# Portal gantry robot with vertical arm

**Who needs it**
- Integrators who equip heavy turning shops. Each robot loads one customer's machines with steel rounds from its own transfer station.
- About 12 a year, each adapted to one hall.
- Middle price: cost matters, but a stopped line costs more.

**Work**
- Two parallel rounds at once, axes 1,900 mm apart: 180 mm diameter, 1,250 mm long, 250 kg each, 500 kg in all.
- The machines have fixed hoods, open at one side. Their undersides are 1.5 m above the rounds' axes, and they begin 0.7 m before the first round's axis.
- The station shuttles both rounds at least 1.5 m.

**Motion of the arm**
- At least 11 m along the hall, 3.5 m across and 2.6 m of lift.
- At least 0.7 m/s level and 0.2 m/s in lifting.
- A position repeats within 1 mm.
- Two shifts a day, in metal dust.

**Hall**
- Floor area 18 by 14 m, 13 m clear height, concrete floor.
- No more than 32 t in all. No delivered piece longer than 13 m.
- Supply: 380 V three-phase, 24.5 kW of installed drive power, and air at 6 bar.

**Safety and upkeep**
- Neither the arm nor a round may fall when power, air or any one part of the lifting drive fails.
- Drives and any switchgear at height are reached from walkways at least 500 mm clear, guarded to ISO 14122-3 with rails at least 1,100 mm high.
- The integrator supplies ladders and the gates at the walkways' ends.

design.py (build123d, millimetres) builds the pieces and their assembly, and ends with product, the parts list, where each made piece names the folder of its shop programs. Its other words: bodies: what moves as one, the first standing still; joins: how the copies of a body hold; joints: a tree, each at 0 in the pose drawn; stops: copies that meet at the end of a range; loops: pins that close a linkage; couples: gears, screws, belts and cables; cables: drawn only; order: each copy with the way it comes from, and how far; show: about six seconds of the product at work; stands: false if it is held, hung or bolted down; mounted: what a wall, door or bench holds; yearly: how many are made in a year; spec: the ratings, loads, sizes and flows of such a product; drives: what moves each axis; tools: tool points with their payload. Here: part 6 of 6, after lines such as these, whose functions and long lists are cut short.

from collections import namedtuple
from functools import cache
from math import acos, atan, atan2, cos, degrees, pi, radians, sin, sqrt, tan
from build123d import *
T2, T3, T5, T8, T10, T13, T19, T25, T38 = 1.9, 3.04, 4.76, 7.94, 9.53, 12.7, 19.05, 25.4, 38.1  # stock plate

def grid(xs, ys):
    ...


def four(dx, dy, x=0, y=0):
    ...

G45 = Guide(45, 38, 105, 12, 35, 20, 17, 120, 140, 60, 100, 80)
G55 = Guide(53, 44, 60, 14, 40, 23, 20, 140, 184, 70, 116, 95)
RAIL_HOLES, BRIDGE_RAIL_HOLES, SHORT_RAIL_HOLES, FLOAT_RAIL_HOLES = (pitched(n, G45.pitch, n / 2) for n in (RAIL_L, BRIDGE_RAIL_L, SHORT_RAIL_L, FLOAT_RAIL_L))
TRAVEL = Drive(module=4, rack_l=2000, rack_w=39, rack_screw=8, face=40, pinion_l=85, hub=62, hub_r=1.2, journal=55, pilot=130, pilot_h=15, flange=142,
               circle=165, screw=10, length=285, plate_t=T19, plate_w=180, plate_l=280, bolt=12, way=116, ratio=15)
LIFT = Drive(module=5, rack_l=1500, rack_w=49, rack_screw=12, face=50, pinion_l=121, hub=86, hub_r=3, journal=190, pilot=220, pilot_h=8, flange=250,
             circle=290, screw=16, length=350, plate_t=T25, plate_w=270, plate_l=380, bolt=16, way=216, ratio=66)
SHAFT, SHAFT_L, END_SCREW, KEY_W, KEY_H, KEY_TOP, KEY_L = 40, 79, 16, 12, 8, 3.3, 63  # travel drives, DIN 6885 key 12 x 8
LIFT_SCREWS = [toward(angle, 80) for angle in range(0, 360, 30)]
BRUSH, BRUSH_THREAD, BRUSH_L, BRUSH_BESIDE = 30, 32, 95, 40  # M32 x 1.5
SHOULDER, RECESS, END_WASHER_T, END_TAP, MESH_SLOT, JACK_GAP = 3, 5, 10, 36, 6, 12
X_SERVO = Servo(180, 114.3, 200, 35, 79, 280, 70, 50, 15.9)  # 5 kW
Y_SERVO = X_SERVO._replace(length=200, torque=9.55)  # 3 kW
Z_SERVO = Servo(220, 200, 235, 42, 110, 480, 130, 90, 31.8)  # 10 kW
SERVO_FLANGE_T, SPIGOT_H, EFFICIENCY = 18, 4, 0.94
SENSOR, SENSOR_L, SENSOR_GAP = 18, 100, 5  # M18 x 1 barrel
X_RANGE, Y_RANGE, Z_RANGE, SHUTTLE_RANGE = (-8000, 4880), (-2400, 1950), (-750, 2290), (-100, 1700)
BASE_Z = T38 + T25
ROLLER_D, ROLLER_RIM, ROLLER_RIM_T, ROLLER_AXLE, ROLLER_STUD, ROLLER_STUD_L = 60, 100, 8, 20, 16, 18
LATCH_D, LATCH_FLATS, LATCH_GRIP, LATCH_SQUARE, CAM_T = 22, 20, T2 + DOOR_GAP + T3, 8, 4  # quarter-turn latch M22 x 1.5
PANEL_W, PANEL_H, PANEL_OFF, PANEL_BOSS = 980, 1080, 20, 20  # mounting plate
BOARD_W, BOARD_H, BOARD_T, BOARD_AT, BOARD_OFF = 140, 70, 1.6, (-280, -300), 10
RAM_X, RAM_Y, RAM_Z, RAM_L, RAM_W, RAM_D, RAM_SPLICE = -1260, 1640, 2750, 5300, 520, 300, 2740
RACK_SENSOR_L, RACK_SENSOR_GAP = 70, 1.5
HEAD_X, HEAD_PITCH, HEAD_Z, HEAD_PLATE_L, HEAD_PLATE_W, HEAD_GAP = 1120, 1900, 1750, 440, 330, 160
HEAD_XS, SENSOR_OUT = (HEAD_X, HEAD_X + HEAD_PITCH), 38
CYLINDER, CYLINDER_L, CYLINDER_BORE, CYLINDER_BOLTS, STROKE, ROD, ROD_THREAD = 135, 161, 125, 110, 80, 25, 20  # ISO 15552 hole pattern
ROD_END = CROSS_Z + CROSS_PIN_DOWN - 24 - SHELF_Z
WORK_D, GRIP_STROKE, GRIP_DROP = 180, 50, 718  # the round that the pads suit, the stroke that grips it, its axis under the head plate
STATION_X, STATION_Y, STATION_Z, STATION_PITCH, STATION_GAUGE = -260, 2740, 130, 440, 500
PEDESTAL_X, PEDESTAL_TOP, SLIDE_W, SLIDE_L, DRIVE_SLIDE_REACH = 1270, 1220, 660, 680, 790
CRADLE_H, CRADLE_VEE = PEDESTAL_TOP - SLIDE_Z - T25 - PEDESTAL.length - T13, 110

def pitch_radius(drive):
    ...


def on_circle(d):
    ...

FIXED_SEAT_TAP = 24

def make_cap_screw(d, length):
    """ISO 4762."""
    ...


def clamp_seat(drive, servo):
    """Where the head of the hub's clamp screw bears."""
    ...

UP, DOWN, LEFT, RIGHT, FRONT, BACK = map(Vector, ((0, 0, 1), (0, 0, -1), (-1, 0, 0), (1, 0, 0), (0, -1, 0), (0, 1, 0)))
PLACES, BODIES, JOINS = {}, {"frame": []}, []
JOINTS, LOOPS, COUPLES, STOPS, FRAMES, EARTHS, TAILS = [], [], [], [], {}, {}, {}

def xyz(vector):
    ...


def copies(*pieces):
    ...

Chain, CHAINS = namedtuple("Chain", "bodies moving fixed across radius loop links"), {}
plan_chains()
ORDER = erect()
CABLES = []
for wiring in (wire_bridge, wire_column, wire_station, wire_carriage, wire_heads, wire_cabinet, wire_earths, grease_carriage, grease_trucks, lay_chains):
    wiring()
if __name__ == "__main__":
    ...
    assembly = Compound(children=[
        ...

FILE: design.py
        *[place * make_cap_screw(8, 20) for place in PLACES["Cap screw M8x20"]],  # Cap screw M8x20
        *[place * make_cap_screw(8, 25) for place in PLACES["Cap screw M8x25"]],  # Cap screw M8x25
        *[place * make_cap_screw(8, 45) for place in PLACES["Cap screw M8x45"]],  # Cap screw M8x45
        *[place * make_cap_screw(10, 25) for place in PLACES["Cap screw M10x25"]],  # Cap screw M10x25
        *[place * make_cap_screw(12, 30) for place in PLACES["Cap screw M12x30"]],  # Cap screw M12x30
        *[place * make_cap_screw(12, 35) for place in PLACES["Cap screw M12x35"]],  # Cap screw M12x35
        *[place * make_cap_screw(12, 45) for place in PLACES["Cap screw M12x45"]],  # Cap screw M12x45
        *[place * make_cap_screw(12, 50) for place in PLACES["Cap screw M12x50"]],  # Cap screw M12x50
        *[place * make_cap_screw(14, 40) for place in PLACES["Cap screw M14x40"]],  # Cap screw M14x40
        *[place * make_cap_screw(14, 45) for place in PLACES["Cap screw M14x45"]],  # Cap screw M14x45
        *[place * make_cap_screw(16, 30) for place in PLACES["Cap screw M16x30"]],  # Cap screw M16x30
        *[place * make_cap_screw(16, 40) for place in PLACES["Cap screw M16x40"]],  # Cap screw M16x40
        *[place * make_cap_screw(16, 55) for place in PLACES["Cap screw M16x55"]],  # Cap screw M16x55
        *[place * make_cap_screw(16, 140) for place in PLACES["Cap screw M16x140"]],  # Cap screw M16x140
        *[place * make_cap_screw(20, 40) for place in PLACES["Cap screw M20x40"]],  # Cap screw M20x40
    ])

# ---------------------------------------------------------------- product

GREY, LIGHT, YELLOW, BLACK, RED = "#c3c5c6 paint", "#d2d5d6 paint", "#eeb018 paint", "#1f1f21 paint", "#b3261e paint"
BUFFER_RED = "#b3261e plastic"
FLOAT_GUIDE = "linear ball guide size 45 x 400, tapped from below, with two blocks"
TRAVEL_REDUCER = "planetary reducer size 142, 15:1, 340 N m, 610 peak, sealed, with clamping hub"
LIFT_REDUCER = "planetary reducer size 250, flange output, 66:1, 2200 N m, 3500 peak, tilting moment 11 kN m, sealed, with clamping hub"
X_MOTOR = "servo motor 400 V 5 kW, 15.9 N m at 3000 rpm, 24 V brake 35 N m, absolute encoder"
Y_MOTOR = "servo motor 400 V 3 kW, 9.55 N m at 3000 rpm, 24 V brake 35 N m, absolute encoder"
Z_MOTOR = "servo motor 400 V 10 kW, 31.8 N m at 3000 rpm, 24 V brake 84 N m, absolute encoder"
SHUTTLE_MOTOR = "bevel gear servo motor 400 V 1.5 kW, 30:1, 130 N m, with amplifier, safe torque off, brake and encoder"
AIR_CYLINDER = "compact air cylinder 125 x 80, 6 bar, with pilot check valves and two switches"
CHAIN_ROLLER = "flanged support roller 60 x 150 on sealed ball bearings, axle with stud M16"
DOOR_HINGE = "screw-on cabinet corner hinge 100, steel, with a stop at 90 degrees"
DOOR_LATCH = "quarter-turn latch M22x1.5 with lockable T-handle and detents"


def made(folder, finish, material="structural steel S355"):
    return {"folder": folder, "material": material, "finish": finish}


def male(d, pitch, z0, z1):
    return {"male": True, "d": d, "pitch": pitch, "from": [0, 0, z0], "to": [0, 0, z1]}


def female(d, points, z0, z1, pitch=None):
    pitch = pitch or {3: 0.5, 8: 1.25, 10: 1.5, 12: 1.75, 14: 2, 16: 2, 20: 2.5}[d]
    return [{"male": False, "d": d, "pitch": pitch, "from": [x, y, z0], "to": [x, y, z1]} for x, y in points]


def block_threads(guide):
    return female(guide.screw, four(guide.along, guide.across), guide.block_h, guide.block_h - 20)


def reducer_threads(drive, servo):
    return female(drive.screw, on_circle(drive.circle), 0, drive.screw + 12) + female(12, on_circle(servo.circle), drive.length, drive.length - 22)


def shaft_thread():
    end = -TRAVEL.pilot_h - SHOULDER - SHAFT_L
    return female(END_SCREW, [(0, 0)], end, end + END_TAP)


def energy_chain_entry(name):
    """The whole length is bought, at 2 kg a metre."""
    chain = CHAINS[name]
    length = round(FilletPolyline(chain.moving.position, *chain.loop, chain.fixed.position, radius=chain.radius).length, -2)
    return dict(bought=f"energy chain 106 x 42 inside, radius {chain.radius}, {length:.0f} long, with end bracket and strain relief clamp",
                finish="black plastic", material="PA6-GF30", grams=2 * length)


def clamp_thread(drive, servo):
    seat = clamp_seat(drive, servo).origin
    return [{"male": False, "d": 8, "pitch": 1.25, "from": xyz(seat + FRONT * 9), "to": xyz(seat + FRONT * 32)}]


def thrust(drive, servo):
    """Newtons at the rack from a servo's rated torque."""
    return round(servo.torque * drive.ratio * EFFICIENCY / pitch_radius(drive) * 1000, -2)


LIFT_THRUST = thrust(LIFT, Z_SERVO)
CLAMP_THRUST = round(0.6 * pi * CYLINDER_BORE ** 2 / 4 * 0.95, -2)
GRIP_Z = HEAD_Z - GRIP_DROP
PICK_Z = round(PEDESTAL_TOP - CRADLE_VEE + WORK_D / sqrt(2) - GRIP_Z)
AT_STATION = {"X": STATION_Y - RAM_Y, "Y": PEDESTAL_X - HEAD_X}

product = {
    "name": "Portal gantry robot with vertical arm",
    "yearly": 12,
    "pieces": {
        "Sole plate": made("sole_plate", BLACK),
        "Base plate": made("base_plate", GREY),
        "Column": made("column", GREY),
        "Inner foot": made("inner_foot", GREY),
        "Outer foot": made("outer_foot", GREY),
        "Foot cap": made("foot_cap", GREY),
        "Strut side": made("strut_side", GREY),
        "Strut back": made("strut_back", GREY),
        "Strut belly": made("strut_belly", GREY),
        "Column cap": made("column_cap", GREY),
        "Cap gusset": made("cap_gusset", GREY),
        "Knee pad": made("knee_pad", GREY),
        "Knee ledge": made("knee_ledge", GREY),
        "Knee tube": made("knee_tube", GREY),
        "Knee foot": made("knee_foot", GREY),
        "Knee head": made("knee_head", GREY),
        "Isolator pad": made("isolator_pad", GREY),
        "Inner web": made("inner_web", GREY),
        "Ledge web": made("ledge_web", GREY),
        "Outer web": made("outer_web", GREY),
        "Top flange": made("top_flange", GREY),
        "Belly flange": made("belly_flange", GREY),
        "Haunch plate": made("haunch_plate", GREY),
        "Middle seat plate": made("middle_seat_plate", GREY),
        "End seat plate": made("end_seat_plate", GREY),
        "Belly diaphragm": made("belly_diaphragm", GREY),
        "Neck diaphragm": made("neck_diaphragm", GREY),
        "Rail seat": made("rail_seat", "steel"),
        "Runway rack seat": made("runway_rack_seat", "steel"),
        "Stop post": made("stop_post", GREY),
        "Strike plate": made("strike_plate", RED),
        "Ledge bracket": made("ledge_bracket", YELLOW),
        "Ledge deck": made("ledge_deck", GREY),
        "Toe board": made("toe_board", GREY),
        "Chain trough": made("chain_trough", GREY),
        "Roller lug": made("roller_lug", GREY),
        "Handrail hoop": made("handrail_hoop", YELLOW),
        "Ledge hoop": made("ledge_hoop", YELLOW),
        "Handrail post": made("handrail_post", YELLOW),
        "Knee rail": made("knee_rail", YELLOW),
        "Ledge knee rail": made("ledge_knee_rail", YELLOW),
        "Deck bracket": made("deck_bracket", YELLOW),
        "Bracket cap": made("bracket_cap", YELLOW),
        "Bracket rib": made("bracket_rib", YELLOW),
        "Deck": made("deck", YELLOW),
        "Service floor": made("service_floor", YELLOW),
        "Button post": made("button_post", YELLOW),
        "Button plate": made("button_plate", YELLOW),
        "Truck sole": made("truck_sole", GREY),
        "Truck cheek": made("truck_cheek", YELLOW),
        "Truck rib": made("truck_rib", YELLOW),
        "Truck pad": made("truck_pad", "steel"),
        "Block pad": made("block_pad", "steel"),
        "Datum pad": made("datum_pad", "steel"),
        "Truck nose": made("truck_nose", YELLOW),
        "X tow arm": made("x_tow_arm", YELLOW),
        "Fixed seat": made("fixed_seat", GREY),
        "Bridge foot": made("bridge_foot", YELLOW),
        "Foot rib": made("foot_rib", YELLOW),
        "Girder": made("girder", YELLOW),
        "Girder end": made("girder_end", YELLOW),
        "Splice backing": made("splice_backing", YELLOW),
        "Girder diaphragm": made("girder_diaphragm", YELLOW),
        "Bridge tie": made("bridge_tie", YELLOW),
        "Cable duct": made("cable_duct", GREY),
        "Rack seat": made("rack_seat", "steel"),
        "End stop": made("end_stop", YELLOW),
        "Trip block": made("trip_block", YELLOW),
        "Trip bar": made("trip_bar", YELLOW),
        "Zone cam": made("zone_cam", YELLOW),
        "Stand leg": made("stand_leg", BLACK),
        "Stand plate": made("stand_plate", BLACK),
        "Cabinet shell": made("cabinet_shell", LIGHT, "steel DC01"),
        "Cabinet floor": made("cabinet_floor", LIGHT, "steel DC01"),
        "Cabinet roof": made("cabinet_roof", LIGHT, "steel DC01"),
        "Cabinet frame": made("cabinet_frame", LIGHT, "steel DC01"),
        "Cabinet door": made("cabinet_door", LIGHT, "steel DC01"),
        "Door rib": made("door_rib", LIGHT),
        "Hinge pad": made("hinge_pad", LIGHT),
        "Mounting plate": made("mounting_plate", "aluminium", "aluminium 5052-H32"),
        "Brake board": made("brake_board", "green plastic", "FR4"),
        "Travel pinion": made("travel_pinion", "steel", "case-hardening steel 16MnCr5"),
        "Lift pinion": made("lift_pinion", "steel", "case-hardening steel 16MnCr5"),
        "Travel mesh plate": made("travel_mesh_plate", "blackened steel"),
        "Lift mesh plate": made("lift_mesh_plate", "blackened steel"),
        "Travel end washer": made("travel_end_washer", "blackened steel", "steel C45"),
        "Drive pad": made("drive_pad", "steel"),
        "Jack lug": made("jack_lug", BLACK),
        "Left saddle": made("left_saddle", BLACK),
        "Right saddle": made("right_saddle", BLACK),
        "Saddle rib": made("saddle_rib", BLACK),
        "Carriage beam": made("carriage_beam", BLACK),
        "Tower plate": made("tower_plate", BLACK),
        "Z block pad": made("z_block_pad", "steel"),
        "Z datum pad": made("z_datum_pad", "steel"),
        "Tower rib": made("tower_rib", BLACK),
        "Tower cheek": made("tower_cheek", BLACK),
        "Drive cheek": made("drive_cheek", BLACK),
        "Tower strike": made("tower_strike", BLACK),
        "Buffer lug": made("buffer_lug", BLACK),
        "Y tow arm": made("y_tow_arm", BLACK),
        "Chain pad": made("chain_pad", BLACK),
        "Mast seat": made("mast_seat", BLACK),
        "Mast foot": made("mast_foot", YELLOW),
        "Mast": made("mast", YELLOW),
        "Mast trough": made("mast_trough", YELLOW),
        "Lower ram face": made("lower_ram_face", YELLOW),
        "Upper ram face": made("upper_ram_face", YELLOW),
        "Ram back": made("ram_back", YELLOW),
        "Ram side": made("ram_side", YELLOW),
        "Ram diaphragm": made("ram_diaphragm", YELLOW),
        "Ram flange": made("ram_flange", YELLOW),
        "Ram cap": made("ram_cap", YELLOW),
        "Z rail seat": made("z_rail_seat", YELLOW),
        "Z rack seat": made("z_rack_seat", YELLOW),
        "Buffer pad": made("buffer_pad", YELLOW),
        "Buffer block": made("buffer_block", BLACK),
        "Catch bar": made("catch_bar", YELLOW),
        "Catch rib": made("catch_rib", YELLOW),
        "Sleeve arm": made("sleeve_arm", YELLOW),
        "Sleeve floor": made("sleeve_floor", YELLOW),
        "Chain sleeve": made("chain_sleeve", YELLOW),
        "Skirt top": made("skirt_top", YELLOW),
        "Skirt face": made("skirt_face", YELLOW),
        "Skirt side": made("skirt_side", YELLOW),
        "Skirt flange": made("skirt_flange", YELLOW),
        "Boom root web": made("boom_root_web", YELLOW),
        "Boom web": made("boom_web", YELLOW),
        "Boom top": made("boom_top", YELLOW),
        "Boom bottom": made("boom_bottom", YELLOW),
        "Boom tip top": made("boom_tip_top", YELLOW),
        "Boom tip bottom": made("boom_tip_bottom", YELLOW),
        "Boom strap": made("boom_strap", YELLOW),
        "Boom diaphragm": made("boom_diaphragm", YELLOW),
        "Boom pad": made("boom_pad", YELLOW),
        "Brace tube": made("brace_tube", YELLOW),
        "Brace plate": made("brace_plate", YELLOW),
        "Brace pad": made("brace_pad", YELLOW),
        "Brace tab": made("brace_tab", YELLOW),
        "Hanger web": made("hanger_web", YELLOW),
        "Hanger end": made("hanger_end", YELLOW),
        "Yoke plate": made("yoke_plate", BLACK),
        "Yoke leg": made("yoke_leg", BLACK),
        "Hanger flange": made("hanger_flange", BLACK),
        "Head plate": made("head_plate", BLACK),
        "Head cheek": made("head_cheek", BLACK),
        "Guide plate": made("guide_plate", "blackened steel"),
        "Guide shoe": made("guide_shoe", "bronze", "phosphor bronze"),
        "Head wall": made("head_wall", BLACK),
        "Head shelf": made("head_shelf", BLACK),
        "Head rib": made("head_rib", BLACK),
        "Jaw spacer": made("jaw_spacer", "zinc steel"),
        "Jaw": made("jaw", "blackened steel", "alloy steel 42CrMo4"),
        "Jaw pad": made("jaw_pad", "blackened steel", "steel C45"),
        "Crosshead": made("crosshead", "zinc steel"),
        "Toggle link": made("toggle_link", "zinc steel"),
        "Pivot pin": made("pivot_pin", "steel", "alloy steel 42CrMo4"),
        "Link pin": made("link_pin", "steel", "alloy steel 42CrMo4"),
        "Guide pin": made("guide_pin", "steel", "alloy steel 42CrMo4"),
        "Bush": made("bush", "bronze", "phosphor bronze"),
        "Station beam": made("station_beam", YELLOW),
        "Station tie": made("station_tie", YELLOW),
        "Foot bar": made("foot_bar", YELLOW),
        "Stop rib": made("stop_rib", BLACK),
        "Short rail seat": made("short_rail_seat", "steel"),
        "Tray leg": made("tray_leg", YELLOW),
        "Tray shoe": made("tray_shoe", YELLOW),
        "Tray arm": made("tray_arm", YELLOW),
        "Tray": made("tray", YELLOW),
        "Drive slide": made("drive_slide", BLACK),
        "Slide": made("slide", BLACK),
        "Pedestal": made("pedestal", YELLOW),
        "Pedestal top": made("pedestal_top", YELLOW),
        "Cradle": made("cradle", YELLOW),
        "Work stop": made("work_stop", YELLOW),
        "Shuttle tow arm": made("shuttle_tow_arm", BLACK),
        "Tie pad": made("tie_pad", BLACK),
        "Tie flange": made("tie_flange", BLACK),
        "Tie bar": made("tie_bar", BLACK),
        "Anchor stud": dict(bought="bonded foundation anchor M30x500 with nut and washer", finish="blackened steel", threads=[male(30, 3.5, -T25, -BASE_Z)]),
        "Nut M20": dict(bought="ISO4032 M20"),
        "Nut M24": dict(bought="ISO4032 M24", finish="blackened steel"),
        "Rod nut": dict(bought="ISO4035 M20x1.5"),
        "Jack nut": dict(bought="ISO4035 M10"),
        "Lock nut M4": dict(bought="ISO10511 M4"),
        "Lock nut M5": dict(bought="ISO7040 M5"),
        "Door gasket": dict(bought="self-adhesive EPDM foam strip 12 x 7", finish="black rubber", material="foam"),
        "Earth stud": dict(bought="weld-on earth stud M8 with nut and lock washer, steel", finish="steel", material="mild steel S235"),
        "Washer M12": dict(bought="ISO7089 M12"),
        "Washer M16": dict(bought="ISO7089 M16"),
        "Dowel": dict(bought="ISO2338 16x40"),
        "Rack pin": dict(bought="ISO2338 12x60"),
        "Circlip": dict(bought="circlip DIN 471 25 x 1.2", finish="blackened steel", material="spring steel", flexible=True),
        "Pivot shims": dict(bought="shim rings DIN 988 25 x 35 x 0.5, stack of four", finish="steel", material="mild steel S235"),
        "Panel boss": dict(bought="weld-on tapped boss M8 x 20", finish="steel", material="mild steel S235", threads=female(8, [(0, 0)], PANEL_OFF, 2)),
        "Board spacer": dict(bought="hexagon spacer M3 x 10, male and female", finish="brass", threads=[male(3, 0.5, 0, -6), *female(3, [(0, 0)], BOARD_OFF, 2)]),
        "Hinge post": dict(bought=DOOR_HINGE, finish=BLACK, grams=190),
        "Hinge leaf": dict(bought=DOOR_HINGE, finish=BLACK, grams=100),
        "Latch housing": dict(bought=DOOR_LATCH, finish=BLACK, grams=30, threads=[male(LATCH_D, 1.5, 0, -LATCH_GRIP)]),
        "Latch handle": dict(bought=DOOR_LATCH, finish=BLACK, grams=110, threads=female(6, [(0, 0)], 0.5 - LATCH_GRIP - CAM_T, 16 - LATCH_GRIP - CAM_T, 1)),
        "Latch nut": dict(bought="lock nut M22x1.5", finish="zinc steel", threads=female(LATCH_D, [(0, 0)], 0, 5, 1.5)),
        "Latch cam": dict(bought="cam 40 x 4 with ramps, for a quarter-turn latch, square 8", finish="zinc steel", material="mild steel S235"),
        "Levelling foot": dict(bought="levelling foot M24 x 180, base 160 with two floor holes, with lock nut", finish="zinc steel", grams=2200, threads=[male(24, 3, STATION_Z - T25, 190)]),
        "Rail": dict(bought="profile rail size 45 x 3990, for linear ball guide", finish="steel", grams=41500),
        "Bridge rail": dict(bought="profile rail size 45 x 3150, for linear ball guide", finish="steel", grams=32800),
        "Short rail": dict(bought="profile rail size 45 x 840, for linear ball guide", finish="steel", grams=8700),
        "Float rail": dict(bought=FLOAT_GUIDE, finish="steel", grams=4200, threads=female(G45.screw, grid(FLOAT_RAIL_HOLES, [0]), 0, FIXED_SEAT_TAP)),
        "Float block": dict(bought=FLOAT_GUIDE, finish="steel", grams=2800, threads=block_threads(G45)),
        "Z rail": dict(bought="profile rail size 55 x 2640, for linear roller guide", finish="steel", grams=37000),
        "Guide block": dict(bought="linear ball guide block size 45, flanged, C 77 kN, with wipers", finish="blackened steel", grams=2800, threads=block_threads(G45)),
        "Z guide block": dict(bought="linear roller guide block size 55, flanged, C 130 kN, with wipers", finish="blackened steel", grams=5400, threads=block_threads(G55)),
        "Fall arrester": dict(bought="rail brake size 55, spring applied, air released, 15 kN", finish="blackened steel", grams=9000, threads=block_threads(G55)),
        "X rack": dict(bought="helical rack module 4, seven lengths of 2000, right hand, C45 hardened and ground", finish="blackened steel", grams=150000),
        "Y rack": dict(bought="helical rack module 4, three lengths of 2000, right hand, C45 hardened and ground", finish="blackened steel", grams=64200),
        "Z rack": dict(bought="helical rack module 5, three lengths of 1500, right hand, C45 hardened and ground", finish="blackened steel", grams=58500),
        "Station rack": dict(bought="helical rack module 4 x 2000, right hand, C45 hardened and ground", finish="blackened steel", grams=21400),
        "Rack brush": dict(bought="lubricating brush 30 in a screw-in holder M32x1.5", finish="brass", grams=250, threads=[male(BRUSH_THREAD, 1.5, 0, -20)]),
        "Buffer": dict(bought="cellular polyurethane buffer 80 x 80, steel stud M12", finish=BUFFER_RED, grams=400, threads=[male(12, 1.75, 0, -18)]),
        "Truck buffer": dict(bought="cellular polyurethane buffer 125 x 125, steel stud M12", finish=BUFFER_RED, grams=1300, threads=[male(12, 1.75, 0, -18)]),
        "Chain anchor": dict(bought="end bracket with strain relief clamp, for energy chain 106 x 42", finish="black plastic", material="PA6-GF30", grams=500),
        "Roller axle": dict(bought=CHAIN_ROLLER, finish="zinc steel", grams=550, threads=[male(ROLLER_STUD, 2, 0, -ROLLER_STUD_L)]),
        "Chain roller": dict(bought=CHAIN_ROLLER, finish="black plastic", material="PA6", grams=600),
        "X chain": energy_chain_entry("X"),
        "Y chain": energy_chain_entry("Y"),
        "Z chain": energy_chain_entry("Z"),
        "Shuttle chain": energy_chain_entry("Shuttle"),
        "Travel reducer": dict(bought=TRAVEL_REDUCER, finish="dark grey paint", grams=13000, threads=reducer_threads(TRAVEL, X_SERVO)),
        "Travel reducer output": dict(bought=TRAVEL_REDUCER, finish="steel", grams=5000, threads=shaft_thread()),
        "Travel reducer input": dict(bought=TRAVEL_REDUCER, finish="steel", grams=2200, threads=clamp_thread(TRAVEL, X_SERVO)),
        "Lift reducer": dict(bought=LIFT_REDUCER, finish="dark grey paint", grams=60000, threads=reducer_threads(LIFT, Z_SERVO)),
        "Lift reducer output": dict(bought=LIFT_REDUCER, finish="steel", grams=24000, threads=female(12, LIFT_SCREWS, -LIFT.pilot_h - SHOULDER, 22 - LIFT.pilot_h - SHOULDER)),
        "Lift reducer input": dict(bought=LIFT_REDUCER, finish="steel", grams=3500, threads=clamp_thread(LIFT, Z_SERVO)),
        "Travel key": dict(bought="parallel key DIN 6885 A 12 x 8 x 63", finish="steel"),
        "X stator": dict(bought=X_MOTOR, finish="dark grey paint", grams=19000),
        "X rotor": dict(bought=X_MOTOR, finish="steel", grams=7000),
        "X brake": dict(bought=X_MOTOR, finish="aluminium", grams=4000),
        "X encoder": dict(bought=X_MOTOR, finish="aluminium", grams=600),
        "Y stator": dict(bought=Y_MOTOR, finish=BLACK, grams=13000),
        "Y rotor": dict(bought=Y_MOTOR, finish="steel", grams=5000),
        "Y brake": dict(bought=Y_MOTOR, finish=BLACK, grams=4000),
        "Y encoder": dict(bought=Y_MOTOR, finish=BLACK, grams=600),
        "Z stator": dict(bought=Z_MOTOR, finish=BLACK, grams=42000),
        "Z rotor": dict(bought=Z_MOTOR, finish="steel", grams=16000),
        "Z brake": dict(bought=Z_MOTOR, finish=BLACK, grams=9000),
        "Z encoder": dict(bought=Z_MOTOR, finish=BLACK, grams=1000),
        "Shuttle motor": dict(bought=SHUTTLE_MOTOR, finish=BLACK, grams=27000, threads=female(TRAVEL.screw, on_circle(TRAVEL.circle), 0, 22)),
        "Shuttle motor shaft": dict(bought=SHUTTLE_MOTOR, finish="steel", grams=5000, threads=shaft_thread()),
        "Cylinder": dict(bought=AIR_CYLINDER, finish="aluminium", grams=4200, threads=female(12, four(CYLINDER_BOLTS, CYLINDER_BOLTS), 0, 22)),
        "Piston rod": dict(bought=AIR_CYLINDER, finish="chrome", grams=1500, threads=[male(ROD_THREAD, 1.5, ROD_END + 36, ROD_END)]),
        "Limit switch": dict(bought="inductive switch M18x1, 24 V, normally closed, 8 mm range", finish="chrome", grams=90, threads=[male(SENSOR, 1, SENSOR_L, 0)]),
        "Part sensor": dict(bought="diffuse photoelectric sensor M18x1, 24 V, 600 mm range", finish="chrome", grams=80, threads=[male(SENSOR, 1, 60, 0)]),
        "Rack sensor": dict(bought="inductive gear tooth sensor M18x1, 24 V, 2 kHz", finish="chrome", grams=70, threads=[male(SENSOR, 1, RACK_SENSOR_L, 0)]),
        "Sensor nut": dict(bought="lock nut M18x1", finish="chrome", threads=female(SENSOR, [(0, 0)], 0, 4, 1)),
        "Power gland": dict(bought="cable gland M32x1.5", finish="chrome", grams=90, threads=[male(32, 1.5, 0, -9)]),
        "Signal gland": dict(bought="cable gland M20x1.5", finish="chrome", grams=40, threads=[male(20, 1.5, 0, -9)]),
        "Filter fan": dict(bought="filter fan 24 V 20 W, 230 m3/h", finish="grey plastic", grams=1400),
        "Outlet filter": dict(bought="outlet filter 255 x 255", finish="grey plastic", grams=450),
        "Travel amplifier": dict(bought="servo amplifier 5 kW for a 540 V DC link, fused, 16 A, 42 A peak, safe torque off", finish="dark grey plastic", grams=4200),
        "Lift amplifier": dict(bought="servo amplifier 11 kW for a 540 V DC link, fused, 28 A, 70 A peak, safe torque off", finish="dark grey plastic", grams=8000),
        "Supply module": dict(bought="servo supply module 400 V 25 kW, DC link 540 V, brake chopper 40 kW peak", finish="dark grey plastic", grams=6500),
        "Line filter": dict(bought="three-phase line filter 400 V 50 A", finish="aluminium", grams=2000),
        "Breaker": dict(bought="circuit breaker, three poles, 400 V 50 A", finish="white plastic", grams=1100),
        "Control breaker": dict(bought="circuit breaker, three poles, 400 V 6 A", finish="white plastic", grams=400),
        "Contactor": dict(bought="safety contactor, three poles, 400 V 50 A, coil 24 V", finish="grey plastic", grams=1000),
        "Power supply": dict(bought="power supply 400 V to 24 V 20 A, fused", finish="aluminium", grams=1300),
        "Motion controller": dict(bought="motion controller with field bus and 32 inputs and outputs, 24 V 15 W", finish="grey plastic", grams=1200),
        "Safety controller": dict(bought="two-channel safety controller with safe field bus and speed monitor, 24 V 5 W, relay outputs 6 A", finish="yellow plastic", grams=500),
        "Terminal strip": dict(bought="terminal strip, 24 ways, with earth bar", finish="grey plastic", grams=900),
        "Isolator": dict(bought="enclosed mains isolator switch 400 V 63 A with fuses and emergency stop button", finish="light grey paint", grams=5000),
        "Air unit": dict(bought="air service unit G3/8: lockable shut-off and vent, filter, regulator set to 6 bar, gauge", finish="grey paint", grams=1200),
        "Station feeder": dict(bought="enclosed feeder 400 V: circuit breaker 16 A, two safety contactors, fused 24 V supply", finish="light grey paint", grams=3500),
        "Stop button": dict(bought="emergency stop button in a box, 24 V, two normally closed contacts", finish="yellow plastic", grams=250),
        "Junction box": dict(bought="safe field bus box, 8 inputs, with 3/2 quick exhaust air valve, 24 V 6 W", finish=BLACK, grams=3000),
        "Grease pump": dict(bought="electric grease pump 24 V 30 W, 2 l, with distributor", finish=BLACK, grams=5500),
        "Valve terminal": dict(bought="field bus valve terminal, two 5/2 valves, pressure switch, 8 inputs, 24 V 8 W", finish="grey paint", grams=3200),
        "Braking resistor": dict(bought="braking resistor 15 ohm 4 kW in a louvred housing, with thermal cut-out", finish="light grey paint", grams=22000),
        "Camera": dict(bought="network camera 24 V 6 W on a wall arm", finish="grey paint", grams=1600),

        "Station plug": dict(bought="hybrid plug 400 V 16 A, with 24 V, stop circuit and field bus", finish="grey plastic", grams=600),
        "Station socket": dict(bought="hybrid coupler 400 V 16 A, with 24 V, stop circuit and field bus", finish="grey plastic", grams=600),
        "Bolt M10x35": dict(bought="ISO4017 M10x35"),
        "Bolt M16x30": dict(bought="ISO4017 M16x30"),
        "Bolt M16x35": dict(bought="ISO4017 M16x35"),
        "Bolt M20x50": dict(bought="ISO4017 M20x50"),
        "Bolt M20x60": dict(bought="ISO4017 M20x60"),
        "Bolt M24x45": dict(bought="ISO4017 M24x45"),
        "Bolt M24x80": dict(bought="ISO4017 M24x80", finish="blackened steel"),
        "Cap screw M3x8": dict(bought="ISO4762 M3x8"),
        "Cap screw M4x16": dict(bought="ISO4762 M4x16"),
        "Cap screw M5x10": dict(bought="ISO4762 M5x10"),
        "Cap screw M5x16": dict(bought="ISO4762 M5x16"),
        "Cap screw M6x12": dict(bought="ISO4762 M6x12"),
        "Cap screw M8x16": dict(bought="ISO4762 M8x16"),
        "Cap screw M8x20": dict(bought="ISO4762 M8x20"),
        "Cap screw M8x25": dict(bought="ISO4762 M8x25"),
        "Cap screw M8x45": dict(bought="ISO4762 M8x45"),
        "Cap screw M10x25": dict(bought="ISO4762 M10x25"),
        "Cap screw M12x30": dict(bought="ISO4762 M12x30"),
        "Cap screw M12x35": dict(bought="ISO4762 M12x35"),
        "Cap screw M12x45": dict(bought="ISO4762 M12x45"),
        "Cap screw M12x50": dict(bought="ISO4762 M12x50"),
        "Cap screw M14x40": dict(bought="ISO4762 M14x40"),
        "Cap screw M14x45": dict(bought="ISO4762 M14x45"),
        "Cap screw M16x30": dict(bought="ISO4762 M16x30"),
        "Cap screw M16x40": dict(bought="ISO4762 M16x40"),
        "Cap screw M16x55": dict(bought="ISO4762 M16x55"),
        "Cap screw M16x140": dict(bought="ISO4762 M16x140"),
        "Cap screw M20x40": dict(bought="ISO4762 M20x40"),
    },
    "bodies": BODIES,
    # Welds are MAG seams, and stud welds on studs and bosses; their beads are left off
    # Dowel holes are reamed through both plates at erection, and knees and brace are shimmed; here all is made to size
    # Screws without a lock nut are set with thread-locking compound, which isn't listed as a join
    "joins": JOINS,
    "joints": JOINTS,  # ranges run from buffer to buffer; on X, Y, Z and the shuttle a switch trips half its target's length earlier
    "loops": LOOPS,
    "couples": COUPLES,
    "stops": [
        {"joint": "X", "at": X_RANGE[0], "between": ["Truck buffer-1", "Strike plate-1"]},
        {"joint": "X", "at": X_RANGE[1], "between": ["Truck buffer-2", "Strike plate-2"]},
        {"joint": "Y", "at": Y_RANGE[0], "between": ["Buffer-2", "End stop-1"]},
        {"joint": "Y", "at": Y_RANGE[1], "between": ["Buffer-3", "End stop-2"]},
        {"joint": "Z", "at": Z_RANGE[0], "between": ["Buffer-7", "Carriage beam-2"]},
        {"joint": "Z", "at": Z_RANGE[1], "between": ["Buffer-9", "Tower strike-1"]},
        {"joint": "shuttle", "at": SHUTTLE_RANGE[0], "between": ["Buffer-11", "End stop-5"]},
        {"joint": "shuttle", "at": SHUTTLE_RANGE[1], "between": ["Buffer-12", "End stop-6"]},
        *STOPS,
    ],
    "drives": [
        # X has a servo on each truck, kept in step; the left one is named, with the thrust of both
        {"joint": "X", "by": ["X stator-1", "X rotor-1"], "rated": 2 * thrust(TRAVEL, X_SERVO), "peak": 5 * thrust(TRAVEL, X_SERVO), "speed": 800, "brake": True},
        {"joint": "Y", "by": ["Y stator-1", "Y rotor-1"], "rated": thrust(TRAVEL, Y_SERVO), "peak": 2.5 * thrust(TRAVEL, Y_SERVO), "speed": 800, "brake": True},
        {"joint": "Z", "by": ["Z stator-1", "Z rotor-1"], "rated": LIFT_THRUST, "peak": 1.2 * LIFT_THRUST, "speed": 250, "brake": True},
        *[{"joint": f"clamp {k}", "by": [f"Cylinder-{k}", f"Piston rod-{k}"], "rated": CLAMP_THRUST, "peak": CLAMP_THRUST, "speed": 60} for k in (1, 2)],
        {"joint": "shuttle", "by": ["Shuttle motor-1", "Shuttle motor shaft-1"], "rated": 3000, "peak": 6000, "speed": 400, "brake": True},
    ],
    "tools": [{"on": f"Head plate-{k}", "at": [x, RAM_Y, GRIP_Z], "payload_kg": 250} for k, x in enumerate(HEAD_XS, 1)],  # 500 kg in all
    # Supply rails
    #   380 V, three phases and earth, 50 A: isolator, X chain, breaker, line filter, two contactors in series, supply module (4 x 10 mm2)
    #   540 V DC link, 46 A: supply module to all four amplifiers, each behind its own fuses; what one axis brakes, another or the resistor takes
    #   24 V, 20 A: control breaker, power supply, terminal strip; both controllers, the fan, and by the bus cable the junction box and valve terminal
    #   24 V safe, 6 A: safety controller to the brake board and the contactors' coils
    #   air, 6 bar: air unit, X and Y chains, junction box, Z chain, ram, boom, valve terminal
    #   earth: isolator to the column; earth bar to cabinet, door and bridge; Y motor to the carriage; plug to the station
    #   station, 380 V, 16 A: isolator, the feeder's breaker and two contactors, and with 24 V, stop circuit and bus under the floor to its socket
    # Loads and inputs
    #   X left servo, 11 A (28 peak): Travel amplifier-2; 4 x 4 mm2 with brake pair, and encoder cable, under the cabinet
    #   X right servo: Travel amplifier-3; the same cables, through the duct on the rear girder
    #   Y servo, 7 A (18 peak): Travel amplifier-1; the same cables, through the Y chain
    #   Z servo, 22 A (27 peak): Lift amplifier; 4 x 10 mm2 with brake pair, and encoder cable, through the Y chain
    #   brakes, 0.9 A each and 1.5 A on Z: brake board J3 to J6, on through the motor cables
    #   four fall arresters: air from the junction box's valve, which brake board J7 feeds through the bus cable
    #   rack sensors: junction box, safe bus; the safety controller vents the arresters when the ram is a tooth away from the motor's count
    #   braking resistor: the supply module's chopper; fan and the trucks' grease pumps: terminal strip
    #   stop buttons on the isolator, the station and both walkways: two channels to the safety controller, which halts the axes by the safe bus,
    #     drops the brakes, takes the torque off all amplifiers, and opens the cabinet's and the feeder's contactors;
    #   X overtravel and zone switches: terminal strip; Y overtravel and zone switches, Z switches, camera and grease pump: junction box
    #   zone switches: the safety controller halts X and Y when bridge and carriage are both over their cams
    #   clamp cylinders, their switches and the part sensors: valve terminal, through the boom
    #   shuttle motor, 4 A, with its brake, encoder and overtravel switches: its own amplifier, by the hybrid cable in the station's chain
    "cables": CABLES,
    "order": ORDER,
    "show": [
        {"move": {"Z": 700}, "seconds": 0.4},
        {"move": AT_STATION, "seconds": 0.5},
        {"move": {"Z": PICK_Z}, "seconds": 0.4},
        {"move": {"clamp 1": GRIP_STROKE, "clamp 2": GRIP_STROKE}, "seconds": 0.4},
        {"move": {"Z": 1900}, "seconds": 0.7},
        {"move": {"X": -3500, "Y": -2100, "shuttle": 1500}, "seconds": 1.3},
        {"move": {"X": AT_STATION["X"], "Y": AT_STATION["Y"] + 1500}, "seconds": 1.3},
        {"move": {"Z": PICK_Z}, "seconds": 0.7},
        {"move": {"clamp 1": 0, "clamp 2": 0}, "seconds": 0.4},
        {"move": {"Z": 700}, "seconds": 0.4},
        {"move": {"X": 0, "Y": 0, "shuttle": 0}, "seconds": 0.7},
        {"move": {"Z": 0}, "seconds": 0.4},
    ],
    "stands": False,
    "mounted": copies("Sole plate", "Anchor stud", "Levelling foot"),  # the levelling feet's floor screws are left off
    "spec": {"grams": 28_100_000, "volts": 380, "watts": 24_500},
}
